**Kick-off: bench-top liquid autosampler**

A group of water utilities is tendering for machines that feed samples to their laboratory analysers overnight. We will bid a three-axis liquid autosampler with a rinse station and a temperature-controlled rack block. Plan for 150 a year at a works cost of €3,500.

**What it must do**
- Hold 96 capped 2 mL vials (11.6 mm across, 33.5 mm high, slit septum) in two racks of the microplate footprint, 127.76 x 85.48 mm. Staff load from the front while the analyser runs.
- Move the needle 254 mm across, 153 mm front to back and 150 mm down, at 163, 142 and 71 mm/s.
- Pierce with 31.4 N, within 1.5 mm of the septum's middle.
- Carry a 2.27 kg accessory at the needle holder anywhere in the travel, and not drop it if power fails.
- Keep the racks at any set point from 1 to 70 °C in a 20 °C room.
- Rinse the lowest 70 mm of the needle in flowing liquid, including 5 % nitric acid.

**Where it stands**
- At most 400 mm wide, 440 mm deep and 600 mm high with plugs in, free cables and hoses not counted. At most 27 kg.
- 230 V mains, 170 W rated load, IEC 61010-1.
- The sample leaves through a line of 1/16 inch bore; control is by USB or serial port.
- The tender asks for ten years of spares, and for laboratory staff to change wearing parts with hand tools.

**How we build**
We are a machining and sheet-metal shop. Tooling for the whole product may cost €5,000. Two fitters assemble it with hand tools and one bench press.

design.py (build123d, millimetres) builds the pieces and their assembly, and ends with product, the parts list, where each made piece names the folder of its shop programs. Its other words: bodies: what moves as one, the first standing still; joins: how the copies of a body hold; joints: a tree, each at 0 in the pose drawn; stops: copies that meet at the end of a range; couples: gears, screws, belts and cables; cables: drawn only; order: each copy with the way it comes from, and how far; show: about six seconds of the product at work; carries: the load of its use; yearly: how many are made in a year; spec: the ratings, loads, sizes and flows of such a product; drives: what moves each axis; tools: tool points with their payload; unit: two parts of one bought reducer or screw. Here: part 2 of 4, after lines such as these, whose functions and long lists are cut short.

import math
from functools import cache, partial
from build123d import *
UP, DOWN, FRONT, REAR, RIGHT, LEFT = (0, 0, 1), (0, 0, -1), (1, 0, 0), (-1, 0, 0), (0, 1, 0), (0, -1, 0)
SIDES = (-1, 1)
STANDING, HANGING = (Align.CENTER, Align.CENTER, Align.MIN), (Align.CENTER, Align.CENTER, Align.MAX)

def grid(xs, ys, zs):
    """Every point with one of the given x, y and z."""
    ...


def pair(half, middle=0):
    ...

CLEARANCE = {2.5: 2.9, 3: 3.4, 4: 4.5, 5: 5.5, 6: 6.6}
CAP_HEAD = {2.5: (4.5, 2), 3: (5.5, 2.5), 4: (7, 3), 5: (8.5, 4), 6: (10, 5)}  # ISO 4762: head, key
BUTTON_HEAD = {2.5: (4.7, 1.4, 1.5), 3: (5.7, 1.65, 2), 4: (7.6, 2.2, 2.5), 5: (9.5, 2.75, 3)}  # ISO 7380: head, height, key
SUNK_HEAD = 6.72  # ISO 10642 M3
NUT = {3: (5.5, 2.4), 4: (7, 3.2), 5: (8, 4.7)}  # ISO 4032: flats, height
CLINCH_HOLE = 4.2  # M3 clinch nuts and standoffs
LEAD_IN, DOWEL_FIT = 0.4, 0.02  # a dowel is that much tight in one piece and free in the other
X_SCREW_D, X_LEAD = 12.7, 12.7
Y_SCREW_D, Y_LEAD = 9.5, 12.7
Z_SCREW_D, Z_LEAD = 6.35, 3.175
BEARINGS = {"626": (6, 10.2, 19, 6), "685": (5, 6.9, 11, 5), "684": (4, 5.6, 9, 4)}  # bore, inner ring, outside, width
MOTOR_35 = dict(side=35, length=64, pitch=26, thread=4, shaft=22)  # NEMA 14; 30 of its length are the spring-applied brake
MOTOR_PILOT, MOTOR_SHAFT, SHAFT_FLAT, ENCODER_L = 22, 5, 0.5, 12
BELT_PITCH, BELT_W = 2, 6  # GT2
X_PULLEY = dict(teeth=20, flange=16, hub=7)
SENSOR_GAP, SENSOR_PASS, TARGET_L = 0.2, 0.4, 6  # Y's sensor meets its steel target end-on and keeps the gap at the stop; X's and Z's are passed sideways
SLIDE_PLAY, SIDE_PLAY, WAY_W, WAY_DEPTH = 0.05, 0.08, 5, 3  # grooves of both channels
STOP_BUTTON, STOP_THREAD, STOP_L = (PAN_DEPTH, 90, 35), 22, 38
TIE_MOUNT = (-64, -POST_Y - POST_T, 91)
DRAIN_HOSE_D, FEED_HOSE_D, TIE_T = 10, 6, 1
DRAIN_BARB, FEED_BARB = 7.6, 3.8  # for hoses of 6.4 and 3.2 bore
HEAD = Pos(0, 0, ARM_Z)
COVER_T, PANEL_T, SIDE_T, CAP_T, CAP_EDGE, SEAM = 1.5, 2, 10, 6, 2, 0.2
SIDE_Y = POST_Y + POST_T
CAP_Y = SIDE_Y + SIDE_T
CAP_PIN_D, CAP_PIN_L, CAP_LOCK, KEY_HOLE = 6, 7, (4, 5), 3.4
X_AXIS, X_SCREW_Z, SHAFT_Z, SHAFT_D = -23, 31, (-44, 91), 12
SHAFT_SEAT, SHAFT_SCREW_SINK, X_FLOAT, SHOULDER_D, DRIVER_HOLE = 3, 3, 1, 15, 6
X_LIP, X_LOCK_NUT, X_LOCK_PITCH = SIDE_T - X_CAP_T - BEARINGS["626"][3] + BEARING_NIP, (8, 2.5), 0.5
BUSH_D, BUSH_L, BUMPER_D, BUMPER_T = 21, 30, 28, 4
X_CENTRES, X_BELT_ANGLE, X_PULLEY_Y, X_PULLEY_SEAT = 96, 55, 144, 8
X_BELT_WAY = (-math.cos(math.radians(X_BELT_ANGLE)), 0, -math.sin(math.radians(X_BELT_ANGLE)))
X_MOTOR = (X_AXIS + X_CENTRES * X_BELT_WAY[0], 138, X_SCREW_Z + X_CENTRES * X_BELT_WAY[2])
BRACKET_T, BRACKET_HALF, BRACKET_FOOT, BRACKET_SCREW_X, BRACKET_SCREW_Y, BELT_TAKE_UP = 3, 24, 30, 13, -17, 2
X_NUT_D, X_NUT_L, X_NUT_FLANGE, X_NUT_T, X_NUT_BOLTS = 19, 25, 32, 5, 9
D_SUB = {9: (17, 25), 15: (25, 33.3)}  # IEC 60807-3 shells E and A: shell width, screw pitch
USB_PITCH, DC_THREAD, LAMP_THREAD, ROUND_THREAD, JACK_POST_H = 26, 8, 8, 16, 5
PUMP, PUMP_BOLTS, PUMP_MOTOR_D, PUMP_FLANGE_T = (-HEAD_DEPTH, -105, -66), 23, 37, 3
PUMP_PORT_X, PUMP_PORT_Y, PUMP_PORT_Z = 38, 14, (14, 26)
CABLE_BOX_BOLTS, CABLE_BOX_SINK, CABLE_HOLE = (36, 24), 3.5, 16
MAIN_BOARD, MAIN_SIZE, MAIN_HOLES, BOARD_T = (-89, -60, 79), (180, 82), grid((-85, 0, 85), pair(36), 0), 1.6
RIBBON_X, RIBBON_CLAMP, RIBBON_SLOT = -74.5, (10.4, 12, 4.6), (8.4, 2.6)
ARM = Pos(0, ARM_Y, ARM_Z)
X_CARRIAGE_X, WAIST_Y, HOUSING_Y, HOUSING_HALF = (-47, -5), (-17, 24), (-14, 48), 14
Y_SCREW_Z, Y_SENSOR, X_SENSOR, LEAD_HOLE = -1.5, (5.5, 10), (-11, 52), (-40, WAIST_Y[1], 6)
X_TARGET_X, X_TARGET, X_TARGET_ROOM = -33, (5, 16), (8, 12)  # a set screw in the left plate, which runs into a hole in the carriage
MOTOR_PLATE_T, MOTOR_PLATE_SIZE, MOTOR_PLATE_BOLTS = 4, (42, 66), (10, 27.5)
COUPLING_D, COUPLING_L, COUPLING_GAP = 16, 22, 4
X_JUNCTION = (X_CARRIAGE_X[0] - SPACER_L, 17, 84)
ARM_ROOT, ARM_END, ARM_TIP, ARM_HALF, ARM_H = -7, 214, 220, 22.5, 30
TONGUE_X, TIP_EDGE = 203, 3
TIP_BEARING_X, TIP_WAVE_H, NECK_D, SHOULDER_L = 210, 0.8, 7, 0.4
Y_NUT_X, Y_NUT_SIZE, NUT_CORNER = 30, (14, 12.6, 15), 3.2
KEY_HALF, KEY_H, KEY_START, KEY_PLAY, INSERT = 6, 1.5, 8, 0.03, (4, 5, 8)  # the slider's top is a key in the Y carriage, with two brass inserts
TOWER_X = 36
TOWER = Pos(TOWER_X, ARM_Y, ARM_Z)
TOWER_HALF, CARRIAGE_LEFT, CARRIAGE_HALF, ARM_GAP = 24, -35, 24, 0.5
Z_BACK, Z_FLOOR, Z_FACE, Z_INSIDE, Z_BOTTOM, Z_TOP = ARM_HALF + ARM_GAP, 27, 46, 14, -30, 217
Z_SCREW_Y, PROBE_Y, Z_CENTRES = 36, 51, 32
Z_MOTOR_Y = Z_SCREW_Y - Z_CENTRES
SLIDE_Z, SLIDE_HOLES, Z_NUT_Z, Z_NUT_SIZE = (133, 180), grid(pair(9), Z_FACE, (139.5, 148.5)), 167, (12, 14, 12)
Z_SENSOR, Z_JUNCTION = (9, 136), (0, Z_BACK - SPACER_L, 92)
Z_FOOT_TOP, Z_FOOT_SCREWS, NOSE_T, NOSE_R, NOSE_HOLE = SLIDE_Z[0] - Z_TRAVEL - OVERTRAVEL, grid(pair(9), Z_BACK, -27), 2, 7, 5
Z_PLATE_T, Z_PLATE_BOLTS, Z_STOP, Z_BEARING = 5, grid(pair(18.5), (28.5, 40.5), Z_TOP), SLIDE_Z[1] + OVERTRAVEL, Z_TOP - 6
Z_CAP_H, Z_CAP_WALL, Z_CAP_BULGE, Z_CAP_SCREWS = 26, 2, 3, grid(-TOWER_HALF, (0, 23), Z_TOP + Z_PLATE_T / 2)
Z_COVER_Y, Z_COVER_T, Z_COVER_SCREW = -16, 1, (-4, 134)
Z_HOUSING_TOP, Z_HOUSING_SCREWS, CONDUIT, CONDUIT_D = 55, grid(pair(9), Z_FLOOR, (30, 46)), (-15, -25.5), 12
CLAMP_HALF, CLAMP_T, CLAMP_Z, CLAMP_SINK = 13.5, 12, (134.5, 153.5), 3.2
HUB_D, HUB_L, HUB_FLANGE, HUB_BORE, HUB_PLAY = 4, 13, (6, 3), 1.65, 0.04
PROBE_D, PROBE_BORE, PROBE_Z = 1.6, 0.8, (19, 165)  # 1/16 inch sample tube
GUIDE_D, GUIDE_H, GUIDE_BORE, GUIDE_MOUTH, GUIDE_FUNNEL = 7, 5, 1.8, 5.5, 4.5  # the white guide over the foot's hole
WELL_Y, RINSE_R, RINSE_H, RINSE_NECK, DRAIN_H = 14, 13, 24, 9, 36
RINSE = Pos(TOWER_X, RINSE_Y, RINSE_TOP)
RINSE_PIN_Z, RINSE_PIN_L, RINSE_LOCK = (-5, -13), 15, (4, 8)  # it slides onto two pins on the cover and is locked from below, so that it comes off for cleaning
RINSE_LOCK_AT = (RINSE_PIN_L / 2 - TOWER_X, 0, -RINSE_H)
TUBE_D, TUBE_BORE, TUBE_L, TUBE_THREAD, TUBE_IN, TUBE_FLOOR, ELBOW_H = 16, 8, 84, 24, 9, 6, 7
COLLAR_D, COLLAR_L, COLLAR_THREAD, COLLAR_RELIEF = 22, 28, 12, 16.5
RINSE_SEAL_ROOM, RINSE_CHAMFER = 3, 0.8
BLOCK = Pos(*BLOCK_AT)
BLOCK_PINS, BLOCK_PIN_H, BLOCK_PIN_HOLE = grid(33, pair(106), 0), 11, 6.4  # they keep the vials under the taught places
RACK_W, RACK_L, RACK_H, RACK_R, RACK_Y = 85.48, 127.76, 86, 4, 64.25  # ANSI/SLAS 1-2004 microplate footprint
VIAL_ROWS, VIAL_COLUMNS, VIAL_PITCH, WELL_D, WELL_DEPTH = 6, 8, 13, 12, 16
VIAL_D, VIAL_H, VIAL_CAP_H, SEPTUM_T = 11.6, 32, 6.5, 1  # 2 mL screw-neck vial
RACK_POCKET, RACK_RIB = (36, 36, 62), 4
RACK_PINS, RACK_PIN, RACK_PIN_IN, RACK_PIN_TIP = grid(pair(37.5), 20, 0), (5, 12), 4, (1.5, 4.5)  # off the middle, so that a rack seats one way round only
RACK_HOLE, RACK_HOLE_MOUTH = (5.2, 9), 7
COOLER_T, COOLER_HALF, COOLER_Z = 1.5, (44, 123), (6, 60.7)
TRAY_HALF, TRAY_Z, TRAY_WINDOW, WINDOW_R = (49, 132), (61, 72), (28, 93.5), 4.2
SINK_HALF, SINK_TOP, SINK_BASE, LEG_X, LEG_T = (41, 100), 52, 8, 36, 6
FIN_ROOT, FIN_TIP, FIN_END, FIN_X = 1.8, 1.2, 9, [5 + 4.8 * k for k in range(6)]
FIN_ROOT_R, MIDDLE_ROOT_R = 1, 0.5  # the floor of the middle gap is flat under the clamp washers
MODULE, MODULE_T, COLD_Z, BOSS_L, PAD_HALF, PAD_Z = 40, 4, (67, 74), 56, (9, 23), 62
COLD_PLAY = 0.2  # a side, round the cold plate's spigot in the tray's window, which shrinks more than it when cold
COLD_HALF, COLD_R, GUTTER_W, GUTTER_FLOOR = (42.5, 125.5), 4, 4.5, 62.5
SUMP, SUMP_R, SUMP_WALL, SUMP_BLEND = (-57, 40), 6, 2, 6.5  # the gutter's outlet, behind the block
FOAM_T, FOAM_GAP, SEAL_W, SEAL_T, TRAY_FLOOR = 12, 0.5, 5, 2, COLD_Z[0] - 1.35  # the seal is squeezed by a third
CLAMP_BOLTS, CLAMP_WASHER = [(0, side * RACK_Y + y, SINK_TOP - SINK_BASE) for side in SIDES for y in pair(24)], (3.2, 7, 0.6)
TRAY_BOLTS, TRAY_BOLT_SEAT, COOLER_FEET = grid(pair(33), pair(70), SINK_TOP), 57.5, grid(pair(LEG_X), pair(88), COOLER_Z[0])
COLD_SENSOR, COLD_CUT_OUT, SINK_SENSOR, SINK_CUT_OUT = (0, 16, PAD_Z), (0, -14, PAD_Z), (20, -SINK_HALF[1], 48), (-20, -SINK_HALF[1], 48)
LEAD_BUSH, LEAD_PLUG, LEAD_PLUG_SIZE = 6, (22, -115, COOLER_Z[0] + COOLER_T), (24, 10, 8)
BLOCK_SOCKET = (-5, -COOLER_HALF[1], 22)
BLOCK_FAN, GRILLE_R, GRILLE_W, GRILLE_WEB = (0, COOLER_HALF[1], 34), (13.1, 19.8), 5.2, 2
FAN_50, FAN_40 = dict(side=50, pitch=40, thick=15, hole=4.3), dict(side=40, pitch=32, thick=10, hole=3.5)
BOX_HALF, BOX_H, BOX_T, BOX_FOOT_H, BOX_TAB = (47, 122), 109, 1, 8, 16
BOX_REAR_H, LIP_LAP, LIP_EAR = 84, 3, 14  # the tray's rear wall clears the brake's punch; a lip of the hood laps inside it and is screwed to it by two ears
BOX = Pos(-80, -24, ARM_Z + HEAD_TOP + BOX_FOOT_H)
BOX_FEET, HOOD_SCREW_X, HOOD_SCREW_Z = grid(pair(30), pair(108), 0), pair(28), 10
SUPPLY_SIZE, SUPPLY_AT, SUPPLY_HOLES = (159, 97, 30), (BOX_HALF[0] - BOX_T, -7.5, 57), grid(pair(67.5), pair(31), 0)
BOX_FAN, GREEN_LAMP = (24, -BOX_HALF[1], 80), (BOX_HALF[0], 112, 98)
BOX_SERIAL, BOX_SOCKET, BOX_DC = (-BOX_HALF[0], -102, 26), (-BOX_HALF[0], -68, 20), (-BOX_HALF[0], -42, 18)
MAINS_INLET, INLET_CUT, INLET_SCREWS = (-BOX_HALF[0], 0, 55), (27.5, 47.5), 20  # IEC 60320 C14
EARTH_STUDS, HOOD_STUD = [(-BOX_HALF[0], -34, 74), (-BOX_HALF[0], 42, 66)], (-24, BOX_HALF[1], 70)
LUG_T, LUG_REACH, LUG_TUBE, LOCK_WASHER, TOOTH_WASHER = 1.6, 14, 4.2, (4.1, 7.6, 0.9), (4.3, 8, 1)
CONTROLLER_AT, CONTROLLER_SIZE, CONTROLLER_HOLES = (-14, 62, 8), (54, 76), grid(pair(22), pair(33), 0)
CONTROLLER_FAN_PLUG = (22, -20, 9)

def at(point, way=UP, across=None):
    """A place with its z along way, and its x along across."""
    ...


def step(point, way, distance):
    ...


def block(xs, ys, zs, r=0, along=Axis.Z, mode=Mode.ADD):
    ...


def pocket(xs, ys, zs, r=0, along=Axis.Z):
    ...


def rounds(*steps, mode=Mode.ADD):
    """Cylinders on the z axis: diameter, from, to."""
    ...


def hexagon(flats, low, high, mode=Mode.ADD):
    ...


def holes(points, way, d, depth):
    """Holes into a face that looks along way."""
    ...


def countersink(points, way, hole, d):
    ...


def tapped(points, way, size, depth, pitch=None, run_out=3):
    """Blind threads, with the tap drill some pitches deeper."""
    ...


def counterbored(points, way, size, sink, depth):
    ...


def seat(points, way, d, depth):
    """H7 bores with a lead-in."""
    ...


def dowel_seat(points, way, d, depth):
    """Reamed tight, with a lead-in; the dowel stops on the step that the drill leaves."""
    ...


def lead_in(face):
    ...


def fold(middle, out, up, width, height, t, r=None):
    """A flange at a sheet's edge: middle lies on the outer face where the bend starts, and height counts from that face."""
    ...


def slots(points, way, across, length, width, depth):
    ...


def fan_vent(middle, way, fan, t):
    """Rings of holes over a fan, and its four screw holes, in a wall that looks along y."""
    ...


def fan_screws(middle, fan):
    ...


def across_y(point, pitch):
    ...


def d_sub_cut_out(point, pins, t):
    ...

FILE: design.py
def make_z_slide():
    back, gap = Z_FLOOR + 0.3, Z_SCREW_D / 2 + 0.5
    wide, high, deep = Z_NUT_SIZE
    with BuildPart() as slide:
        block(pair(Z_INSIDE - 0.2), (back, Z_FACE), SLIDE_Z)
        block(pair(Z_INSIDE + WAY_DEPTH - SIDE_PLAY), pair(WAY_W / 2 - SLIDE_PLAY, Z_SCREW_Y), SLIDE_Z)
        pocket(pair(gap), (back, Z_SCREW_Y + gap), SLIDE_Z)
        pocket(pair(wide / 2), (back, Z_SCREW_Y + deep / 2 + 0.3), pair(high / 2, Z_NUT_Z), NUT_CORNER, Axis.Y)
        lead_in(slide.faces().sort_by(Axis.Z)[0])
        tapped(SLIDE_HOLES, RIGHT, 3, 8)
        tapped([(Z_SENSOR[0], back, Z_SENSOR[1])], LEFT, 3, TARGET_L + 0.8)  # takes the sensor's steel target
    return slide.part


Z_MOTOR_SCREWS = grid(pair(MOTOR_35["pitch"] / 2), pair(MOTOR_35["pitch"] / 2, Z_MOTOR_Y), Z_TOP + Z_PLATE_T)
BEARING_STOP = (3.5, Z_FACE - Z_CAP_WALL - 0.05, Z_BEARING - 1.6)  # a set screw, flush with the plate's front; its tip lies under the outer ring and clears the Z screw


def make_z_top_plate():
    inset, top = Z_CAP_WALL + 0.05, Z_TOP + Z_PLATE_T
    _, _, outside, width = BEARINGS["685"]
    with BuildPart() as plate:
        block(pair(TOWER_HALF - inset), (Z_COVER_Y + inset, Z_FACE - inset), (Z_TOP, top), 4.2)
        block(pair(Z_INSIDE - 0.05), (Z_FLOOR + 0.05, Z_FACE - inset), (Z_STOP, Z_TOP), 1)
        lead_in(plate.faces().sort_by(Axis.Z)[0])
        seat([(0, Z_SCREW_Y, Z_STOP)], DOWN, outside, Z_BEARING + width - Z_STOP)  # the bearing sits at its upper end, near the belt
        holes([BEARING_STOP], RIGHT, 3, 6)
        holes([(0, Z_SCREW_Y, top)], UP, 9, top - Z_STOP)
        slots([(0, Z_MOTOR_Y, top)], UP, RIGHT, MOTOR_PILOT + 1 + BELT_TAKE_UP, MOTOR_PILOT + 1, Z_PLATE_T)  # the motor shifts in these to tension the belt
        slots(Z_MOTOR_SCREWS, UP, RIGHT, CLEARANCE[3] + BELT_TAKE_UP, 3.8, Z_PLATE_T)
        holes(Z_PLATE_BOLTS, DOWN, CLEARANCE[2.5], Z_PLATE_T)
        tapped([step(p, FRONT, inset) for p in Z_CAP_SCREWS], REAR, 2.5, 5, run_out=2)
    return plate.part


def make_z_cap():
    top = Z_TOP + Z_CAP_H
    with BuildPart() as cap:
        with BuildSketch(Plane.XY.offset(Z_TOP)) as outline:
            with BuildLine():
                Polyline((-Z_INSIDE, Z_FACE), (-TOWER_HALF, Z_FACE), (-TOWER_HALF, Z_COVER_Y), (TOWER_HALF, Z_COVER_Y), (TOWER_HALF, Z_FACE), (Z_INSIDE, Z_FACE))
                ThreePointArc((Z_INSIDE, Z_FACE), (0, Z_FACE + Z_CAP_BULGE), (-Z_INSIDE, Z_FACE))
            make_face()
            fillet(outline.vertices().filter_by(lambda v: abs(v.X) < TOWER_HALF - 1), 10)
            fillet(outline.vertices().filter_by(lambda v: abs(v.X) > TOWER_HALF - 1), 3)
        extrude(amount=Z_CAP_H, dir=UP)
        fillet(cap.faces().sort_by(Axis.Z)[-1].edges(), CAP_EDGE)
        pocket(pair(TOWER_HALF - Z_CAP_WALL), (Z_COVER_Y + Z_CAP_WALL, Z_FACE - Z_CAP_WALL), (Z_TOP, top - Z_CAP_WALL - 1), 4.2)
        holes(Z_CAP_SCREWS, REAR, CLEARANCE[2.5], Z_CAP_WALL)
    return cap.part


def make_z_foot_housing():
    with BuildPart() as housing:
        block(pair(TOWER_HALF), (CARRIAGE_LEFT, Z_BACK), (CARRIAGE_HALF, Z_HOUSING_TOP))
        pocket(pair(TOWER_HALF - 2), (CARRIAGE_LEFT + 2, Z_BACK - 8), (CARRIAGE_HALF, Z_HOUSING_TOP - 4), 4.2)
        holes([(*CONDUIT, Z_HOUSING_TOP)], UP, CONDUIT_D + 0.2, 4)
        holes([(0, 0, Z_HOUSING_TOP)], UP, 20, 4)
        holes([(x, Z_BACK, z) for x, _, z in Z_HOUSING_SCREWS], RIGHT, 3, 8)
    return housing.part


def make_z_cover():
    half, height = TOWER_HALF - 2 * Z_COVER_T, Z_TOP - Z_HOUSING_TOP - SEAM
    with BuildPart() as cover:
        block(pair(half), (Z_COVER_Y, Z_COVER_Y + Z_COVER_T), (Z_HOUSING_TOP, Z_HOUSING_TOP + height))
        for side in SIDES:
            fold((side * half, Z_COVER_Y, Z_HOUSING_TOP + height / 2), (side, 0, 0), RIGHT, height, Z_BACK - Z_COVER_Y - SEAM, Z_COVER_T)
        holes([(Z_COVER_SCREW[0], Z_COVER_Y, Z_COVER_SCREW[1])], LEFT, CLEARANCE[3], Z_COVER_T)
    return cover.part


def make_probe_clamp():
    face = Z_FACE + CLAMP_T
    with BuildPart() as clamp:
        block(pair(CLAMP_HALF), (Z_FACE, face), CLAMP_Z, 2, Axis.Y)
        counterbored([step(p, RIGHT, CLAMP_T) for p in SLIDE_HOLES], RIGHT, 3, CLAMP_SINK, CLAMP_T)
        holes([(0, PROBE_Y, CLAMP_Z[1])], UP, HUB_D, CLAMP_Z[1] - CLAMP_Z[0])
        holes([(0, face, sum(CLAMP_Z) / 2)], RIGHT, 3, face - PROBE_Y)
    return clamp.part


def make_probe_hub():
    """Silver-soldered to the probe. Its flange, under z = 0, takes the piercing force; the set screw only keeps it in."""
    with BuildPart() as hub:
        rounds((HUB_FLANGE[0], -HUB_FLANGE[1], 0), (HUB_D - HUB_PLAY, 0, HUB_L))
        chamfer(hub.edges().sort_by(Axis.Z)[-1], LEAD_IN)
        Hole(HUB_BORE / 2)
    return hub.part


PROBE_BEVEL = 60


def make_probe():
    """z = 0 lies where the bevel crosses the axis."""
    with BuildPart() as probe:
        rounds((PROBE_D, -PROBE_D, PROBE_Z[1] - PROBE_Z[0]))
        rounds((PROBE_BORE, -PROBE_D, PROBE_Z[1] - PROBE_Z[0]), mode=Mode.SUBTRACT)
        split(bisect_by=Plane.XY.rotated((0, -PROBE_BEVEL, 0)))
    return probe.part


# ---- Rinse station: liquid rises in the tube, spills across the basin and leaves by the left well. What it wets is polypropylene and FKM, for acid rinses

def make_rinse_body():
    with BuildPart() as body:
        with BuildSketch() as outline:
            SlotCenterToCenter(2 * WELL_Y, 2 * RINSE_R, rotation=90)
            Rectangle(TOWER_X, 2 * RINSE_NECK, align=(Align.MAX, Align.CENTER))
            fillet(outline.vertices().filter_by(lambda v: abs(abs(v.Y) - RINSE_NECK) < 0.01 and v.X > -TOWER_X + 1), 4.5)
        extrude(amount=-RINSE_H)
        with Locations((0, -WELL_Y, 0)):
            rounds((2 * RINSE_R, -DRAIN_H, -RINSE_H))
        slots([(0, 0, 0)], UP, RIGHT, 2 * (WELL_Y + RINSE_R - 2.5), 2 * (RINSE_R - 2.5), 5)
        holes([(0, WELL_Y, 0)], UP, TUBE_BORE, RINSE_H)
        tapped([(0, WELL_Y, -RINSE_H)], DOWN, TUBE_D, TUBE_IN + RINSE_SEAL_ROOM / 2, pitch=1, run_out=RINSE_SEAL_ROOM / 2)
        holes([(0, -WELL_Y, 0)], UP, 16, DRAIN_H - 10)
        holes([(0, -WELL_Y, -DRAIN_H)], DOWN, 10, 10)  # M10 x 1 for the drain barb
        seat(grid(-TOWER_X, 0, RINSE_PIN_Z), REAR, CAP_PIN_D + 0.1, RINSE_PIN_L + 4)
        holes([RINSE_LOCK_AT], DOWN, RINSE_LOCK[0], RINSE_H + RINSE_PIN_Z[1])
    return body.part


def make_rinse_tube():
    """Hangs from z = 0; the top is threaded M16 x 1."""
    with BuildPart() as tube:
        rounds((TUBE_D, -TUBE_L, 0))
        chamfer(tube.edges().filter_by(GeomType.CIRCLE), RINSE_CHAMFER)
        holes([(0, 0, 0)], UP, TUBE_BORE, TUBE_L - TUBE_FLOOR)
        holes([(0, 0, -TUBE_L)], DOWN, 5, TUBE_FLOOR)
    return tube.part


def make_rinse_collar():
    """Locks the tube, which is screwed half a turn onto its seal."""
    with BuildPart() as collar:
        rounds((COLLAR_D, -COLLAR_L, 0))
        chamfer(collar.edges().filter_by(GeomType.CIRCLE), RINSE_CHAMFER)
        holes([(0, 0, 0)], UP, TUBE_D, COLLAR_L)
        holes([(0, 0, -COLLAR_L)], DOWN, COLLAR_RELIEF, COLLAR_L - COLLAR_THREAD)
    return collar.part


# ---- Rack block

WELLS = grid([(k - (VIAL_ROWS - 1) / 2) * VIAL_PITCH for k in range(VIAL_ROWS)], [(k - (VIAL_COLUMNS - 1) / 2) * VIAL_PITCH for k in range(VIAL_COLUMNS)], RACK_H)
COLD_PINS = [(x, side * RACK_Y + y, COLD_Z[1]) for side in SIDES for x, y, _ in RACK_PINS]


def make_block_housing():
    (wide, long), (low, high), bend = COOLER_HALF, COOLER_Z, 2 * COOLER_T
    with BuildPart() as housing:
        block(pair(wide - bend), pair(long - bend), (low, low + COOLER_T))
        for side in SIDES:
            fold((side * (wide - bend), 0, low), (side, 0, 0), UP, 2 * (long - bend), high - low, COOLER_T)
            block((side * (wide - COOLER_T), side * wide), pair(long - COOLER_T - 0.3), (low + bend + 0.5, high))
            fold((0, side * (long - bend), low), (0, side, 0), UP, 2 * (wide - bend), high - low, COOLER_T)
            block(pair(wide), (side * (long - COOLER_T), side * long), (low + bend + 0.5, high))
        holes(COOLER_FEET, DOWN, CLEARANCE[3], COOLER_T)
        holes([BLOCK_SOCKET], LEFT, ROUND_THREAD + 0.2, COOLER_T)
        holes([step(BLOCK_PINS[0], UP, low)], DOWN, BLOCK_PIN_HOLE, COOLER_T)
        slots([step(BLOCK_PINS[1], UP, low)], DOWN, RIGHT, BLOCK_PIN_HOLE + 2, BLOCK_PIN_HOLE, COOLER_T)
        with BuildSketch(Plane(origin=BLOCK_FAN, z_dir=RIGHT, x_dir=FRONT)) as grille:
            for r in GRILLE_R:
                web = math.degrees((GRILLE_W + GRILLE_WEB) / r)
                for k in range(4):
                    SlotArc(Edge.make_circle(r, start_angle=90 * k + web / 2, end_angle=90 * (k + 1) - web / 2), GRILLE_W)
        extrude(grille.sketch, amount=COOLER_T, dir=LEFT, mode=Mode.SUBTRACT)
        holes(fan_screws(BLOCK_FAN, FAN_50), RIGHT, CLEARANCE[4], COOLER_T)
        slots(grid(-wide, [-114 + 7 * k for k in range(7)], BLOCK_FAN[2]), REAR, UP, 36, 4, COOLER_T)  # air outlet
        slots(grid((-35, -28, -21, 14, 21, 28, 35), -long, BLOCK_FAN[2]), LEFT, UP, 36, 4, COOLER_T)
    return housing.part


def make_heat_sink():
    (wide, long), under = SINK_HALF, SINK_TOP - SINK_BASE
    with BuildPart() as sink:
        with BuildSketch(Plane.XZ) as profile:
            with Locations((0, under)):
                Rectangle(2 * wide, SINK_BASE, align=(Align.CENTER, Align.MIN))
            with Locations(*[(x, under) for x in pair(LEG_X)]):
                Rectangle(LEG_T, under - COOLER_Z[0] - COOLER_T, align=(Align.CENTER, Align.MAX))
            with Locations(*[(side * x, 0) for side in SIDES for x in FIN_X]):
                Polygon((-FIN_TIP / 2, FIN_END), (FIN_TIP / 2, FIN_END), (FIN_ROOT / 2, under), (-FIN_ROOT / 2, under), align=None)
            fillet(profile.vertices().filter_by(lambda v: abs(v.Y - under) < 0.01 and FIN_X[0] < abs(v.X) < wide - 1), FIN_ROOT_R)
            fillet(profile.vertices().filter_by(lambda v: abs(v.Y - under) < 0.01 and abs(v.X) < FIN_X[0]), MIDDLE_ROOT_R)
            fillet(profile.vertices().filter_by(lambda v: abs(v.Y - FIN_END) < 0.01), 0.5)
        extrude(amount=long, both=True)
        holes(CLAMP_BOLTS, DOWN, CLEARANCE[3], SINK_BASE)
        holes([(0, 0, SINK_TOP)], UP, LEAD_BUSH, SINK_BASE)
        tapped(TRAY_BOLTS, UP, 3, 5.3)
        tapped([step(p, UP, COOLER_T) for p in COOLER_FEET], DOWN, 3, 8)
        tapped([SINK_SENSOR, SINK_CUT_OUT], LEFT, 3, 6)
    return sink.part


def make_block_tray():
    """Dew from racks and cold plate drips into a gutter that lies below the seal, and leaves by the sump and its hose."""
    floor, lug = TRAY_FLOOR, SUMP_R + SUMP_WALL
    with BuildPart() as tray:
        with BuildSketch(Plane.XY.offset(TRAY_Z[0])) as outline:
            RectangleRounded(2 * TRAY_HALF[0], 2 * TRAY_HALF[1], 3)
            with Locations(SUMP):
                Circle(lug)
                Rectangle(-SUMP[0], 2 * lug, align=(Align.MIN, Align.CENTER))
            fillet(outline.vertices().filter_by(lambda v: abs(v.X + TRAY_HALF[0]) < 0.01 and abs(v.Y - SUMP[1]) < lug + 1), SUMP_BLEND)
        extrude(amount=TRAY_Z[1] - TRAY_Z[0])
        block(pair(COOLER_HALF[0] - COOLER_T - 0.4), pair(SINK_HALF[1]), (SINK_TOP, TRAY_Z[0]), 3)
        with Locations((*SUMP, 0)):
            rounds((2 * lug, SINK_TOP, TRAY_Z[0]))
        pocket(*(pair(half + GUTTER_W) for half in COLD_HALF), (GUTTER_FLOOR, TRAY_Z[1]), COLD_R + GUTTER_W)
        slots([(SUMP[0] / 2, SUMP[1], TRAY_Z[1])], UP, FRONT, 2 * SUMP_R - SUMP[0], 2 * SUMP_R, TRAY_Z[1] - GUTTER_FLOOR)
        block(*map(pair, COLD_HALF), (GUTTER_FLOOR, floor), COLD_R)  # the seal's land
        pocket(pair(TRAY_WINDOW[0]), pair(TRAY_WINDOW[1]), (SINK_TOP, floor), WINDOW_R)
        chamfer(tray.edges(Select.LAST).group_by(Axis.Z)[-1], LEAD_IN)
        counterbored([(x, y, floor) for x, y, _ in TRAY_BOLTS], UP, 3, floor - TRAY_BOLT_SEAT, floor - SINK_TOP)
        holes([(*SUMP, SINK_TOP)], DOWN, 10, GUTTER_FLOOR - SINK_TOP)  # M10 x 1 for the drain barb
    return tray.part


def make_block_foam():
    """Lies along one side of the modules and the sensors' pad."""
    with BuildPart() as foam:
        with BuildSketch():
            RectangleRounded(2 * TRAY_WINDOW[0], 2 * TRAY_WINDOW[1], WINDOW_R)
            with Locations((PAD_HALF[0] + FOAM_GAP, 0)):
                Rectangle(TRAY_WINDOW[0], 2 * TRAY_WINDOW[1], align=(Align.MIN, Align.CENTER), mode=Mode.INTERSECT)
            with Locations(*[(0, side * RACK_Y) for side in SIDES]):
                Rectangle(MODULE + 2 * FOAM_GAP, 2 * (TRAY_WINDOW[1] - RACK_Y), mode=Mode.SUBTRACT)
        extrude(amount=FOAM_T)
    return foam.part


def make_block_seal():
    """Closed-cell sponge under the cold plate's rim: keeps damp air from the modules."""
    with BuildPart() as seal:
        with BuildSketch():
            RectangleRounded(*(2 * half for half in COLD_HALF), COLD_R)
            RectangleRounded(*(2 * (half - SEAL_W) for half in COLD_HALF), 2, mode=Mode.SUBTRACT)
        extrude(amount=SEAL_T)
    return seal.part


def make_cold_plate():
    """All its holes are blind, so that no dew passes it."""
    with BuildPart() as plate:
        block(*map(pair, COLD_HALF), COLD_Z, COLD_R)
        for side in SIDES:
            block(pair(MODULE / 2), pair(BOSS_L / 2, side * RACK_Y), (SINK_TOP + MODULE_T, COLD_Z[0]), 1)
        block(pair(PAD_HALF[0]), pair(PAD_HALF[1]), (PAD_Z, COLD_Z[0]), 2)
        block(*(pair(half - COLD_PLAY) for half in TRAY_WINDOW), (SINK_TOP + FOAM_T, COLD_Z[0]), WINDOW_R - COLD_PLAY)  # the spigot, which lies on the foam
        tapped([step(p, UP, SINK_BASE + MODULE_T) for p in CLAMP_BOLTS], DOWN, 3, 8.5)
        tapped([COLD_SENSOR, COLD_CUT_OUT], DOWN, 3, 5.3)
        dowel_seat(COLD_PINS, UP, RACK_PIN[0], RACK_PIN_IN)
    return plate.part


def make_rack():
    wide, long, deep = RACK_POCKET
    with BuildPart() as rack:
        block(pair(RACK_W / 2), pair(RACK_L / 2), (0, RACK_H), RACK_R)
        holes(WELLS, UP, WELL_D, WELL_DEPTH)
        with BuildSketch():
            with GridLocations(wide + RACK_RIB, long + RACK_RIB, 2, 3):
                RectangleRounded(wide, long, 10.5)
        extrude(amount=deep, mode=Mode.SUBTRACT)
        holes(RACK_PINS, DOWN, *RACK_HOLE)
        countersink(RACK_PINS, DOWN, RACK_HOLE[0], RACK_HOLE_MOUTH)
    return rack.part


# ---- Controller box

HOOD_SCREWS = {side: grid(HOOD_SCREW_X, side * BOX_HALF[1], HOOD_SCREW_Z) for side in SIDES}
LIP_SCREWS = grid(-BOX_HALF[0], pair(BOX_HALF[1] - 2 * BOX_T - LIP_EAR / 2), BOX_REAR_H - LIP_EAR / 2)
SUPPLY_SCREWS = [(BOX_HALF[0], SUPPLY_AT[1] + x, SUPPLY_AT[2] + y) for x, y, _ in SUPPLY_HOLES]
CONTROLLER_STANDOFFS = [(CONTROLLER_AT[0] + x, CONTROLLER_AT[1] + y, 0) for x, y, _ in CONTROLLER_HOLES]


def make_box_tray():
    """Floor, front and rear: it carries all but the fan, and is wired with the hood off. A land of 12 round each earth stud is masked."""
    (deep, long), bend = BOX_HALF, 2 * BOX_T
    half = long - BOX_T - bend
    with BuildPart() as tray:
        block(pair(deep - bend), pair(half), (0, BOX_T))
        for side, height in zip(SIDES, (BOX_REAR_H, BOX_H - BOX_T - SEAM)):
            fold((side * (deep - bend), 0, 0), (side, 0, 0), UP, 2 * half, height, BOX_T)
            block((side * (deep - BOX_T), side * deep), pair(long - BOX_T - 0.4), (bend + 0.5, min(height, BOX_H - bend)))
            fold((0, side * half, 0), (0, side, 0), UP, 2 * (deep - 7), BOX_TAB, BOX_T)
            holes([step(p, (0, side, 0), -BOX_T) for p in HOOD_SCREWS[side]], (0, side, 0), CLINCH_HOLE, BOX_T)
        holes(BOX_FEET + CONTROLLER_STANDOFFS, DOWN, CLINCH_HOLE, BOX_T)
        d_sub_cut_out(BOX_SERIAL, 9, BOX_T)
        holes([BOX_SOCKET], REAR, ROUND_THREAD + 0.2, BOX_T)
        holes([BOX_DC], REAR, DC_THREAD + 0.2, BOX_T)
        holes(EARTH_STUDS, REAR, 4, BOX_T)
        holes(LIP_SCREWS, REAR, CLEARANCE[3], BOX_T)
        pocket((-deep, BOX_T - deep), pair(INLET_CUT[0] / 2, MAINS_INLET[1]), pair(INLET_CUT[1] / 2, MAINS_INLET[2]), 2, Axis.X)
        holes(across_y(MAINS_INLET, 2 * INLET_SCREWS), REAR, CLINCH_HOLE, BOX_T)
        slots(grid(-deep, [53 + 7 * k for k in range(8)], 47), REAR, UP, 50, 3, BOX_T)  # air outlet
        holes(SUPPLY_SCREWS, FRONT, CLEARANCE[3], BOX_T)
        holes([GREEN_LAMP], FRONT, LAMP_THREAD + 0.2, BOX_T)
    return tray.part


def make_box_hood():
    """Top, both ends and the rear lip; a land of 12 round its earth stud is masked."""
    (deep, long), bend = BOX_HALF, 2 * BOX_T
    start = BOX_T + bend - deep
    with BuildPart() as hood:
        block((start, deep), pair(long - bend), (BOX_H - BOX_T, BOX_H))
        fold((start, 0, BOX_H), REAR, DOWN, 2 * (long - bend), BOX_H - BOX_REAR_H + LIP_LAP, BOX_T)
        for side in SIDES:
            block((start - bend, start - BOX_T), (side * (long - bend - LIP_EAR), side * (long - bend)), (BOX_REAR_H - LIP_EAR, BOX_REAR_H))
            fold(((start + deep) / 2, side * (long - bend), BOX_H), (0, side, 0), DOWN, deep - start, BOX_H, BOX_T)
            block(pair(deep), (side * (long - BOX_T), side * long), (0, BOX_H - bend - 0.5))
            holes(HOOD_SCREWS[side], (0, side, 0), CLEARANCE[3], BOX_T)
        holes(LIP_SCREWS, REAR, CLINCH_HOLE, 2 * BOX_T)
        fan_vent(BOX_FAN, LEFT, FAN_40, BOX_T)
        holes([HOOD_STUD], RIGHT, 4, BOX_T)
    return hood.part


# ---- Standard fasteners: the bearing face lies on z = 0 and the shank points down

@cache
def cap_screw(size, length):
    head, key = CAP_HEAD[size]
    with BuildPart() as screw:
        rounds((size, -length, 0), (head, 0, size))
        chamfer(screw.edges().sort_by(Axis.Z)[0], size / 10)
        hexagon(key, size / 2, size, Mode.SUBTRACT)
    return screw.part


@cache
def button_screw(size, length):
    head, height, key = BUTTON_HEAD[size]
    with BuildPart() as screw:
        with BuildSketch(Plane.XZ):
            with BuildLine():
                Polyline((key * 0.6, height), (0, height), (0, -length), (size * 0.4, -length), (size / 2, size / 10 - length), (size / 2, 0), (head / 2, 0), (head / 2, height * 0.15))
                RadiusArc((head / 2, height * 0.15), (key * 0.6, height), -head * 0.6)
            make_face()
        revolve(axis=Axis.Z)
        hexagon(key, height / 3, height, Mode.SUBTRACT)
    return screw.part


@cache
def sunk_screw(length):
    with BuildPart() as screw:
        Cone(1.5, SUNK_HEAD / 2, (SUNK_HEAD - 3) / 2, align=HANGING)
        rounds((3, -length, 0))
        hexagon(2, -1.1, 0, Mode.SUBTRACT)
    return screw.part


@cache
def set_screw(size, length):
    with BuildPart() as screw:
        rounds((size, -length, 0))
        chamfer(screw.edges().sort_by(Axis.Z)[0], size / 10)
        hexagon(size / 2, -length * 0.4, 0, Mode.SUBTRACT)
    return screw.part


@cache
def nut(size, flats=None, height=None):
    with BuildPart() as ring:
        hexagon(flats or NUT[size][0], 0, height or NUT[size][1])
        Hole(size / 2)
    return ring.part


@cache
def sleeve(bore, outside, length):
    with BuildPart() as ring:
        rounds((outside, 0, length))
        if bore:
            Hole(bore / 2)
    return ring.part


@cache
def dowel(d, length):
    with BuildPart() as pin:
        rounds((d, 0, length))
        chamfer(pin.edges().filter_by(GeomType.CIRCLE), d / 10)
    return pin.part


def make_insert():
    size, outside, length = INSERT
    with BuildPart() as insert:
        rounds((outside, -length, 0))
        Hole(size / 2)
    return insert.part


def make_rack_pin():
    (d, length), (tip, taper) = RACK_PIN, RACK_PIN_TIP
    with BuildPart() as pin:
        rounds((d, 0, length - taper))
        chamfer(pin.edges().sort_by(Axis.Z)[0], 0.3)
        with Locations((0, 0, length - taper)):
            Cone(d / 2, tip / 2, taper, align=STANDING)
    return pin.part


@cache
def make_clinch_nut():
    with BuildPart() as clinch:
        rounds((CLINCH_HOLE, -0.9, 0), (6.3, 0, 1.5))
        Hole(1.5)
    return clinch.part


def make_jack_post():
    with BuildPart() as post:
        hexagon(5, 0, JACK_POST_H)
        rounds((3, -6, 0))
        holes([(0, 0, JACK_POST_H)], UP, 3, 4)
    return post.part


@cache
def rubber_foot(top, bottom, height, hole, recess, seat_at):
    with BuildPart() as foot:
        Cone(bottom / 2, top / 2, height, align=HANGING)
        Hole(hole / 2)
        holes([(0, 0, -height)], DOWN, recess, height - seat_at)
    return foot.part


# ---- Bought drive parts

def inner_ring(size):
    bore, ring, _, width = BEARINGS[size]
    return sleeve(bore, ring, width)


def outer_ring(size):
    _, ring, outside, width = BEARINGS[size]
    return sleeve(ring + 0.5, outside, width)


def wave_washer(bore, outside, t, height):
    wave = (height - t) / 2
    turns = [math.radians(10 * k) for k in range(36)]
    rims = [Edge.make_spline([(d / 2 * math.cos(a), d / 2 * math.sin(a), wave + wave * math.cos(3 * a)) for a in turns], periodic=True) for d in (bore, outside)]
    with BuildPart() as washer:
        extrude(Face.make_surface_from_curves(*rims), amount=t, dir=UP)
    return washer.part


def make_guide_shaft():
    half = SIDE_Y + SHAFT_SEAT
    with BuildPart() as shaft:
        rounds((SHAFT_D, -half, half))
        chamfer(shaft.edges().filter_by(GeomType.CIRCLE), 0.5)
        for side in SIDES:
            holes([(0, 0, side * half)], (0, 0, side), 5, 12)
    return shaft.part


def make_ball_bush():
    with BuildPart() as bush:
        rounds((BUSH_D, 0, BUSH_L))
        chamfer(bush.edges().filter_by(GeomType.CIRCLE), 0.42)
        for z in (3.5, 25.2):  # grooves for retaining rings
            rounds((BUSH_D, z, z + 1.3), mode=Mode.SUBTRACT)
            rounds((BUSH_D - 1, z, z + 1.3))
        rounds((17.4, 0, 0.63), (17.4, BUSH_L - 0.63, BUSH_L), (SHAFT_D + 0.04, 0, BUSH_L), mode=Mode.SUBTRACT)
    return bush.part


def flat_on(d, low, high):
    """The set screw's flat on a shaft, looking along +y."""
    pocket(pair(d / 2), (d / 2 - SHAFT_FLAT, d / 2), (low, high))


def motor_case(side, length, pitch, thread, shaft):
    """The flange lies on z = 0 and the leads' plug looks along -y."""
    with BuildPart() as case:
        block(pair(side / 2), pair(side / 2), (-length, 0))
        chamfer(case.edges().filter_by(Axis.Z), side / 10)
        rounds((MOTOR_PILOT, 0, 2))
        rounds((side * 0.6, 8 - length, -8), (MOTOR_SHAFT + 0.2, -length, 2), mode=Mode.SUBTRACT)
        holes(grid(pair(pitch / 2), pair(pitch / 2), 0), UP, 3, thread)
        block(pair(6), (-side / 2 - 3, -side / 2), (1 - length, 7 - length))
    return case.part


def motor_rotor(side, length, pitch, thread, shaft):
    with BuildPart() as rotor:
        rounds((MOTOR_SHAFT, -length - 7, shaft), (side * 0.6 - 0.4, 8.1 - length, -8.1), (20, -length - 6, -length - 5))  # shaft, rotor, code disc
        chamfer(rotor.edges().sort_by(Axis.Z)[-1], 0.3)
        flat_on(MOTOR_SHAFT, shaft - 18, shaft)
    return rotor.part


def motor_encoder(side, length, **_):
    with BuildPart() as encoder:
        rounds((30, -length - ENCODER_L, -length))
        block(pair(8), (-side / 2, 0), (-length - ENCODER_L, -length))
        rounds((22, -length - 9, -length), mode=Mode.SUBTRACT)
    return encoder.part

def pulley(bore, teeth, flange, hub):
    """The hub stands on z = 0; the set screw looks along +y."""
    tips = teeth * BELT_PITCH / math.tau - 0.25
    with BuildPart() as wheel:
        with BuildSketch(Plane.XY.offset(hub + 1)):
            Circle(tips)
            with PolarLocations(tips - 0.1, teeth, 90 + 180 / teeth):
                Circle(0.65, mode=Mode.SUBTRACT)
        extrude(amount=BELT_W + 1)
        rounds((flange, 0, hub + 1), (flange, hub + BELT_W + 2, hub + BELT_W + 3))
        Hole(bore / 2)
        holes([(0, flange / 2, hub / 2)], RIGHT, 3, flange / 2)
    return wheel.part


def belt(centres, teeth, flange, hub):
    """Round two like pulleys, at the origin and at x = centres."""
    pitch_r = teeth * BELT_PITCH / math.tau
    root = pitch_r - 0.35
    with BuildPart() as loop:
        with BuildSketch(Plane.XY.offset(hub + 1.5)):
            with Locations((centres / 2, 0)):
                SlotCenterToCenter(centres, 2 * pitch_r + 0.76)
                SlotCenterToCenter(centres, 2 * pitch_r - 0.5, mode=Mode.SUBTRACT)
                with GridLocations(BELT_PITCH, 2 * root, centres // BELT_PITCH, 2):
                    Circle(0.55)
            for x, start in ((0, 90), (centres, -90)):
                with Locations((x, 0)), PolarLocations(root, teeth // 2, start + 180 / teeth, 180):
                    Circle(0.55)
        extrude(amount=BELT_W)
    return loop.part


def chamfer_ends(screw):
    circles = screw.edges().filter_by(GeomType.CIRCLE).sort_by(Axis.Z)
    chamfer([circles[0], circles[-1]], LEAD_IN)


def make_x_screw():
    """z counts from the head's middle."""
    journal, _, _, width = BEARINGS["626"]
    left, right = pair(SIDE_Y)
    with BuildPart() as screw:
        rounds((journal, left - width, CAP_Y - 0.2), (X_PULLEY_SEAT, left, right + X_LIP), (X_SCREW_D, left + SHOULDER_L, X_PULLEY_Y))  # the right end is threaded M6 x 0.5
        chamfer_ends(screw)
        flat_on(X_PULLEY_SEAT, X_PULLEY_Y, X_PULLEY_Y + X_PULLEY["hub"])
    return screw.part


def make_x_nut():
    with BuildPart() as flanged:
        rounds((X_NUT_D, -X_NUT_L, 0), (X_NUT_FLANGE, 0, X_NUT_T))
        Hole(X_SCREW_D / 2 + 0.05)
        holes(grid(pair(X_NUT_BOLTS), pair(X_NUT_BOLTS), 0), DOWN, CLEARANCE[3], X_NUT_T)
    return flanged.part


COUPLING_X = ARM_ROOT - BEARINGS["626"][3] - COUPLING_GAP  # its front face


def make_y_screw():
    """z counts from the head's front."""
    journal, ring, _, width = BEARINGS["684"]
    with BuildPart() as screw:
        rounds((BEARINGS["626"][0], COUPLING_X - 9, ARM_ROOT), (Y_SCREW_D, ARM_ROOT, TONGUE_X - 0.5), (NECK_D, TONGUE_X - 0.5, TIP_BEARING_X - SHOULDER_L),
               (ring, TIP_BEARING_X - SHOULDER_L, TIP_BEARING_X), (journal, TIP_BEARING_X, TIP_BEARING_X + width))
        chamfer_ends(screw)
    return screw.part


def make_y_nut():
    long, wide, high = Y_NUT_SIZE
    with BuildPart() as block_nut:
        block(pair(long / 2 - 0.01), pair(wide / 2 - 0.05), pair(high / 2), NUT_CORNER)
        holes([(long / 2, 0, 0)], FRONT, Y_SCREW_D + 0.1, long)
    return block_nut.part


def make_coupling():
    with BuildPart() as coupling:
        rounds((COUPLING_D, -COUPLING_L, 0))
        holes([(0, 0, 0)], UP, BEARINGS["626"][0], 9.5)
        holes([(0, 0, 0)], UP, MOTOR_SHAFT, COUPLING_L)
        for z in (-3.5, 3.5 - COUPLING_L):  # each hub is slit, and drawn shut by its own screw
            pocket((0, COUPLING_D), pair(0.4), pair(3.5, z))
            holes([(5, -COUPLING_D / 2, z)], LEFT, 4.5, 5)
    return coupling.part


Z_PULLEY_Z = Z_TOP + Z_PLATE_T + 1


def make_z_screw():
    journal, ring, _, width = BEARINGS["684"]
    with BuildPart() as screw:
        rounds((journal, Z_FOOT_TOP - width, Z_FOOT_TOP), (ring, Z_FOOT_TOP, Z_FOOT_TOP + SHOULDER_L), (Z_SCREW_D, Z_FOOT_TOP + SHOULDER_L, Z_BEARING), (BEARINGS["685"][0], Z_BEARING, Z_PULLEY_Z + 15))
        chamfer_ends(screw)
        flat_on(BEARINGS["685"][0], Z_PULLEY_Z, Z_PULLEY_Z + 15)
    return screw.part


def make_z_nut():
    wide, high, deep = Z_NUT_SIZE
    with BuildPart() as block_nut:
        block(pair(wide / 2 - 0.05), pair(deep / 2), pair(high / 2 - 0.01), NUT_CORNER, Axis.Y)
        Hole(Z_SCREW_D / 2 + 0.05)
    return block_nut.part


def make_probe_guide():
    """Its flange stands on z = 0. The probe's tip is through it before it meets a septum, so the probe is held at both ends as it pierces."""
    with BuildPart() as guide:
        rounds((NOSE_HOLE - 0.06, -NOSE_T, 0), (GUIDE_D, 0, GUIDE_H))
        Hole(GUIDE_BORE / 2)
        with Locations((0, 0, GUIDE_H)):
            Cone(GUIDE_BORE / 2, GUIDE_MOUTH / 2, GUIDE_FUNNEL, align=HANGING, mode=Mode.SUBTRACT)
    return guide.part


# ---- Bought electrics and fittings: the panel's outer face lies on z = 0, and they look along +z

def d_sub_socket(pins):
    """Mounted from behind: z = 0 is the panel's inner face."""
    shell, pitch = D_SUB[pins]
    with BuildPart() as socket:
        block(pair(pitch / 2 + 3), pair(6.2), (-4, 0), 1)
        block(pair(shell / 2 + 0.5), pair(4.5), (-9, 6), 2.5)
        pocket(pair(shell / 2), pair(4), (1, 6), 2)
        holes(grid(pair(pitch / 2), 0, 0), UP, 3, 4)
    return socket.part


def d_sub_plug(pins):
    """z = 0 lies on the jack posts."""
    shell, pitch = D_SUB[pins]
    with BuildPart() as plug:
        with BuildSketch(Plane.XZ):
            Polygon((-pitch / 2 - 3.5, 0), (pitch / 2 + 3.5, 0), (pitch / 2 + 3.5, 14), (7, 34), (-7, 34), (-pitch / 2 - 3.5, 14), align=None)
        extrude(amount=7.5, both=True)
        pocket(pair(shell / 2 + 0.7), pair(4.7), (0, 2), 2.5)
        block(pair(shell / 2 - 0.1), pair(3.9), (-3, 2), 2)
        for x in pair(pitch / 2):  # jack screws
            with Locations((x, 0, 0)):
                rounds((3, -3, 0), (5.5, 10, 32))
    return plug.part


def make_usb_socket():
    with BuildPart() as socket:
        block(pair(USB_PITCH / 2 + 4), pair(7), (-6, 0), 3)
        block(pair(8), pair(7), (-22, 0))
        block(pair(6.2), pair(5.7), (0, PANEL_T), 1)
        pocket(pair(4.25), pair(3.9), (-8, PANEL_T), 1)  # USB 2.0 type B
        holes(grid(pair(USB_PITCH / 2), 0, 0), UP, 3, 6)
    return socket.part


def make_power_switch():
    with BuildPart() as switch:
        block(pair(9.5), pair(6.35), (-11, 0))
        block(pair(10.5), pair(7.5), (0, 2), 1)
        block(pair(3.9), pair(2.4), (-17.1, -11))
        with BuildSketch(Plane.XZ):
            Polygon((-8.3, 2), (8.3, 2), (8.3, 5.1), (-8.3, 3.1), align=None)
            for side in SIDES:  # sprung barbs behind the panel
                Polygon(*[(side * 9.5, -PANEL_T), (side * 9.5, -7), (side * 10.1, -PANEL_T)][::side], align=None)
        extrude(amount=5, both=True)
    return switch.part


def make_dc_socket():
    with BuildPart() as socket:
        rounds((6.5, -13, -8), (DC_THREAD, -8, 0), (10, 0, 2))
        holes([(0, 0, 2)], UP, 5.5, 9.5)
    return socket.part


def make_dc_plug():
    with BuildPart() as plug:
        rounds((5.5, -7, 2), (10, 2, 22))
        with Locations((0, 0, 22)):
            Cone(4, 3, 10, align=STANDING)
    return plug.part


def make_round_socket():
    """Mounted from behind: z = 0 is the panel's inner face."""
    with BuildPart() as socket:
        rounds((15, -9, -2.5), (19, -2.5, 0), (ROUND_THREAD, 0, 11))
        holes([(0, 0, 11)], UP, 13.2, 9)
    return socket.part


def make_round_plug_ring():
    with BuildPart() as ring:
        rounds((19, 4.5, 13))
        chamfer(ring.edges().filter_by(GeomType.CIRCLE), 0.5)
        Hole(6.5)
        holes([(0, 0, 4.5)], DOWN, ROUND_THREAD, 6.5)
    return ring.part


def make_round_plug_body():
    with BuildPart() as body:
        rounds((13, 2.5, 13), (16, 13, 32))
        with Locations((0, 0, 32)):
            Cone(8, 5, 14, align=STANDING)
    return body.part


def make_lamp():
    with BuildPart() as lamp:
        rounds((LAMP_THREAD, -14, 0), (9.5, 0, 2))
        fillet(lamp.edges().sort_by(Axis.Z)[-1], 1.5)
    return lamp.part


def make_stop_button():
    with BuildPart() as button:
        rounds((STOP_THREAD, -STOP_L, 0), (29, 0, 4), (20, 4, 12), (36, 12, 25))
        fillet(button.edges().sort_by(Axis.Z)[-1], 3)
    return button.part


@cache
def make_hot_mark():
    """Its print isn't drawn."""
    with BuildPart() as mark:
        with BuildSketch():
            RegularPolygon(15, 3, rotation=90)
        extrude(amount=0.2)
    return mark.part


def fan(side, pitch, thick, hole):
    with BuildPart() as frame:
        block(pair(side / 2), pair(side / 2), (0, thick), 3)
        Hole(side / 2 - 1.3)
        holes(grid(pair(pitch / 2), pair(pitch / 2), 0), DOWN, hole, thick)
        rounds((side / 2, 0, thick - 1))
        with PolarLocations(side * 0.36, 3):
            Box(side * 0.26, 2, 1.5, align=STANDING)
        with PolarLocations(side * 0.33, 7), Locations((0, 0, thick / 2 + 0.5)):
            Box(side * 0.22, 8, 0.8, rotation=(40, 0, 0))
    return frame.part


def make_pump_case():
    """Gear motor behind the panel, roller head before it; the four ports look along +x."""
    with BuildPart() as case:
        block(pair(PUMP_BOLTS + 5), pair(PUMP_BOLTS + 5), (0, PUMP_FLANGE_T), 4)
        rounds((PUMP_MOTOR_D, -22, 0), (33, -52, -22), (48, PUMP_FLANGE_T, 34))
        block((0, 26), pair(19), (8, 34))
        for z, barb in zip(PUMP_PORT_Z, (FEED_BARB, DRAIN_BARB)):
            with Locations(*[at(p, FRONT) for p in grid(26, pair(PUMP_PORT_Y), z)]):
                Cylinder(barb / 2, PUMP_PORT_X - 26, align=STANDING)
        holes([(0, 0, 34)], UP, 38, 26)
        holes([(0, 0, 34)], UP, 6.1, 50)
        holes(grid(pair(PUMP_BOLTS), pair(PUMP_BOLTS), 0), DOWN, CLEARANCE[3], PUMP_FLANGE_T)
    return case.part


def make_pump_rotor():
    with BuildPart() as rotor:
        rounds((6, -15, 33), (34, 8.2, 10), (34, 31, 33))
        with Locations((0, 0, 10)), PolarLocations(12, 3):
            Cylinder(5, 21, align=STANDING)
    return rotor.part


def make_drain_barb():
    with BuildPart() as fitting:
        rounds((10, -8, 0), (6.4, 3, 15))
        hexagon(14, 0, 3)
        with Locations((0, 0, 9)):
            Cone(DRAIN_BARB / 2, 3.2, 6, align=STANDING)
        Hole(2.2)
    return fitting.part


def make_feed_elbow():
    """The stem points down into the tube, the barb along +x."""
    with BuildPart() as elbow:
        rounds((5, -4, 0), (6, 3, ELBOW_H + 3))
        hexagon(8, 0, 3)
        with Locations(at((0, 0, ELBOW_H), FRONT)):
            rounds((FEED_BARB, 0, 12))
            rounds((2.4, -1, 12), mode=Mode.SUBTRACT)
        rounds((2.4, -4, ELBOW_H + 1), mode=Mode.SUBTRACT)
    return elbow.part


def make_hose_tie():
    """Round both hoses: the drain's axis is z, and the feed lies beside it along x."""
    apart = (DRAIN_HOSE_D + FEED_HOSE_D) / 2
    with BuildPart() as tie:
        for grown, mode in ((TIE_T, Mode.ADD), (0, Mode.SUBTRACT)):
            with BuildSketch() as loop:
                with Locations((FEED_HOSE_D / 2, 0)):
                    SlotOverall(2 * (apart + grown), DRAIN_HOSE_D + 2 * grown)
            extrude(loop.sketch, amount=1.25, both=True, mode=mode)
        block((-DRAIN_HOSE_D / 2 - 5, -DRAIN_HOSE_D / 2 - 0.2), pair(2.2), pair(2.2), 0.5)
    return tie.part


def make_conduit_tie():
    """Drawn tight round the conduit under the housing's lid, so that it can't be pulled out."""
    with BuildPart() as tie:
        rounds((CONDUIT_D + 1.8, -2.5, 0))
        block((CONDUIT_D / 2, CONDUIT_D / 2 + 4.8), pair(2.2), (-4.4, 0), 0.5)
        Hole(CONDUIT_D / 2)
    return tie.part


def make_ribbon_clamp():
    wide, long, high = RIBBON_CLAMP
    with BuildPart() as clamp:
        block(pair(wide / 2), pair(long / 2), (0, high), 0.5, Axis.Y)
        pocket(pair(RIBBON_SLOT[0] / 2), pair(long / 2), pair(RIBBON_SLOT[1] / 2, high / 2))
    return clamp.part


def grommet_for(t):
    with BuildPart() as grommet:
        rounds((CABLE_HOLE + 5, -t - 2, -t), (CABLE_HOLE, -t, 0), (CABLE_HOLE + 5, 0, 2))
        Hole(CABLE_HOLE / 2 - 2)
    return grommet.part


def make_ring_terminal():
    """The wire leaves along +x."""
    with BuildPart() as lug:
        rounds((8, 0, LUG_T))
        block((0, LUG_REACH / 2 + 1), pair(1.9), (0, LUG_T))
        Hole(2.15)
        with Locations(at((LUG_REACH / 2, 0, LUG_TUBE / 2 + 0.05), FRONT)):
            rounds((LUG_TUBE, 0, LUG_REACH / 2))
            rounds((2.6, 1.5, LUG_REACH / 2), mode=Mode.SUBTRACT)
    return lug.part


def make_rinse_seal():
    with BuildPart() as ring:
        Torus(5.75, 1.75)
    return ring.part


def make_tie_mount():
    with BuildPart() as mount:
        block(pair(9.5), pair(9.5), (0, 1.5), 1.5)
        block(pair(4), pair(4), (1.5, 4), 1)
        pocket(pair(1.8), pair(4), (1.5, 2.8))
    return mount.part


def stud_sensor(body, length):
    with BuildPart() as sensor:
        rounds((3, -4.5, 0), (body, 2, length))
        hexagon(6, 0, 2)
    return sensor.part


def make_lead_bush():
    with BuildPart() as bush:
        rounds((LEAD_BUSH - 0.1, -SINK_BASE, 0), (8, 0, 0.8))
        Hole(2.25)
    return bush.part


def make_lead_socket():
    """Lies on z = 0; the plug comes from +x."""
    long, wide, high = LEAD_PLUG_SIZE
    with BuildPart() as socket:
        block((-long / 2, long / 6), pair(wide / 2), (0, high))
        pocket((-long / 6, long / 6), pair(wide / 2 - 0.9), (0.9, high - 0.9))
    return socket.part


def make_lead_plug():
    long, wide, high = LEAD_PLUG_SIZE
    with BuildPart() as plug:
        block((-long / 6, long / 2), pair(wide / 2 - 1), (1, high - 1))
        block((long / 4, long / 2), pair(2), (high - 1, high + 1.5))  # latch
        block((0, long / 4), pair(2), (high, high + 1.5))
    return plug.part


def make_module():
    with BuildPart() as module:
        block(pair(MODULE / 2), pair(MODULE / 2), (0, MODULE_T))
    return module.part


def make_supply():
    """The base lies on z = 0, the terminals at +x."""
    long, wide, high = SUPPLY_SIZE
    with BuildPart() as supply:
        block(pair(long / 2), pair(wide / 2), (0, high))
        pocket((long / 2 - 10, long / 2), pair(wide / 2), (16, high))
        holes(SUPPLY_HOLES, DOWN, 3, 4)
        holes(grid(long / 2 - 5, [9.5 * k for k in range(-3, 4)], 16), UP, 6, 3)
        slots(grid([12 * k for k in range(-5, 5)], pair(22), high), UP, RIGHT, 34, 4, 2)
    return supply.part


def make_controller():
    wide, long = CONTROLLER_SIZE
    with BuildPart() as controller:
        block(pair(wide / 2), pair(long / 2), (0, BOARD_T), 2)
        holes(CONTROLLER_HOLES, DOWN, 3.2, BOARD_T)
        block(pair(15), (-long / 2 + 1, -long / 2 + 10), (BOARD_T, 12))  # terminals
        block((-25, -19), (-27, -7), (BOARD_T, 9))  # fuse
        x, y, top = CONTROLLER_FAN_PLUG
        block(pair(3, x), pair(3.7, y), (BOARD_T, top))  # keyed socket for the box's fan
        block(pair(20), (-5, 25), (BOARD_T, 6))  # bridge under its heat sink
        for x in range(-18, 19, 6):
            block(pair(0.8, x), (-5, 25), (6, 20))
        with Locations(*grid(pair(10), -16, BOARD_T)):
            Cylinder(6, 13, align=STANDING)
    return controller.part


def make_mains_inlet():
    with BuildPart() as inlet:
        block(pair(INLET_CUT[0] / 2 - 0.2), pair(INLET_CUT[1] / 2 - 0.2), (-24, 0), 2)
        block(pair(15.5), pair(25.5), (0, 3), 2)
        block(pair(INLET_SCREWS + 4.5), pair(6), (0, 3), 4)
        pocket(pair(12.2), pair(8.2, -13), (-13, 3), 3)
        with Locations(*[(x, y, -13) for x, y in ((-7, -15), (7, -15), (0, -11))]):
            Box(2, 4, 12, align=STANDING)
        block(pair(8), pair(5, 15), (3, 6))  # rocker
        pocket(pair(10), pair(3, 1), (2, 3))  # fuse drawer
        holes(grid(pair(INLET_SCREWS), 0, 0), DOWN, CLEARANCE[3], 3)
    return inlet.part


def make_vial():
    with BuildPart() as vial:
        with BuildSketch(Plane.XZ):
            Polygon((0, 0), (VIAL_D / 2, 0), (VIAL_D / 2, 22), (4.5, 25), (4.5, VIAL_H), (3.2, VIAL_H), (3.2, 24.5), (4.8, 21.5), (4.8, 1), (0, 1), align=None)
        revolve(axis=Axis.Z)
    return vial.part


def make_vial_cap():
    top = VIAL_H + SEPTUM_T + 0.5
    with BuildPart() as cap:
        rounds((VIAL_D, top - VIAL_CAP_H, top))
        rounds((9, top - VIAL_CAP_H, top - 0.5), (6, top - 0.5, top), mode=Mode.SUBTRACT)
    return cap.part


# ---- Places

def on(frame, points, way, piece, lift=0, across=None):
    """Copies of a piece at points of a frame, looking along way and lifted along it."""
    return [frame * at(step(p, way, lift), way, across) * piece for p in points]


def both(frame, points, piece, lift=0):
    """The same on the left and on the right, looking outward; the points are the right side's."""
    return [copy for side in SIDES for copy in on(frame, [(x, side * y, z) for x, y, z in points], (0, side, 0), piece, lift)]


BENCH = Pos(0, 0, 0)
STOP = at(STOP_BUTTON, FRONT, RIGHT)
X_SCREW = HEAD * at((X_AXIS, 0, X_SCREW_Z), RIGHT, X_BELT_WAY)
X_DRIVE = HEAD * at(X_MOTOR, RIGHT, UP)
X_ROTOR = HEAD * at(X_MOTOR, RIGHT, X_BELT_WAY)
X_PULLEYS = (X_ROTOR * Pos(0, 0, X_PULLEY_Y - X_MOTOR[1]), X_SCREW * Pos(0, 0, X_PULLEY_Y))
Y_SCREW = ARM * at((0, 0, Y_SCREW_Z), FRONT, LEFT)
Y_MOTOR_X = X_CARRIAGE_X[0] - MOTOR_PLATE_T
Y_DRIVE = Y_SCREW * Pos(0, 0, Y_MOTOR_X) * Rot(0, 0, -90)
Z_SCREW = TOWER * at((0, Z_SCREW_Y, 0), UP, RIGHT)
Z_DRIVE = TOWER * at((0, Z_MOTOR_Y, Z_TOP), UP, RIGHT)
Z_PULLEYS = (Z_DRIVE * Pos(0, 0, Z_PULLEY_Z - Z_TOP), Z_SCREW * Pos(0, 0, Z_PULLEY_Z))
MAIN = HEAD * at(MAIN_BOARD, REAR, LEFT)
JUNCTIONS = (ARM * at(X_JUNCTION, REAR, LEFT), TOWER * at(Z_JUNCTION, LEFT, REAR))
PUMP_HEAD = HEAD * at(PUMP, REAR, DOWN)
TUBE = RINSE * Pos(0, WELL_Y, TUBE_IN - RINSE_H)
ELBOW, DRAIN = TUBE * at((0, 0, -TUBE_L), DOWN, LEFT), RINSE * at((0, -WELL_Y, -DRAIN_H), DOWN)
TIES = (at((10, -156, 110), (-0.78, -0.5, -0.38), (-0.32, -0.2, 0.92)), at(step(TIE_MOUNT, LEFT, 4 + TIE_T + DRAIN_HOSE_D / 2), REAR, UP) * Pos(-3, 0, 0))
DEW_DRAIN = BLOCK * at((*SUMP, SINK_TOP), DOWN)
RACKS = [BLOCK * Pos(0, side * RACK_Y, COLD_Z[1]) for side in SIDES]
VIALS = [rack * Pos(x, y, z - WELL_DEPTH) for rack in RACKS for x, y, z in WELLS]
SUPPLY = BOX * at(SUPPLY_AT, REAR, RIGHT)
CONTROLLER = BOX * Pos(*CONTROLLER_AT)
EARTHS = (*[BOX * at(stud, FRONT, DOWN) for stud in EARTH_STUDS], BOX * at(HOOD_STUD, LEFT, DOWN))
SENSORS = (ARM * at((X_TARGET_X - X_TARGET[0] / 2 - SENSOR_PASS, *X_SENSOR), REAR), ARM * at((ARM_ROOT - SENSOR_GAP, *Y_SENSOR), REAR),
           TOWER * at((Z_SENSOR[0], Z_FLOOR + 0.3 - SENSOR_PASS, Z_SENSOR[1]), LEFT))
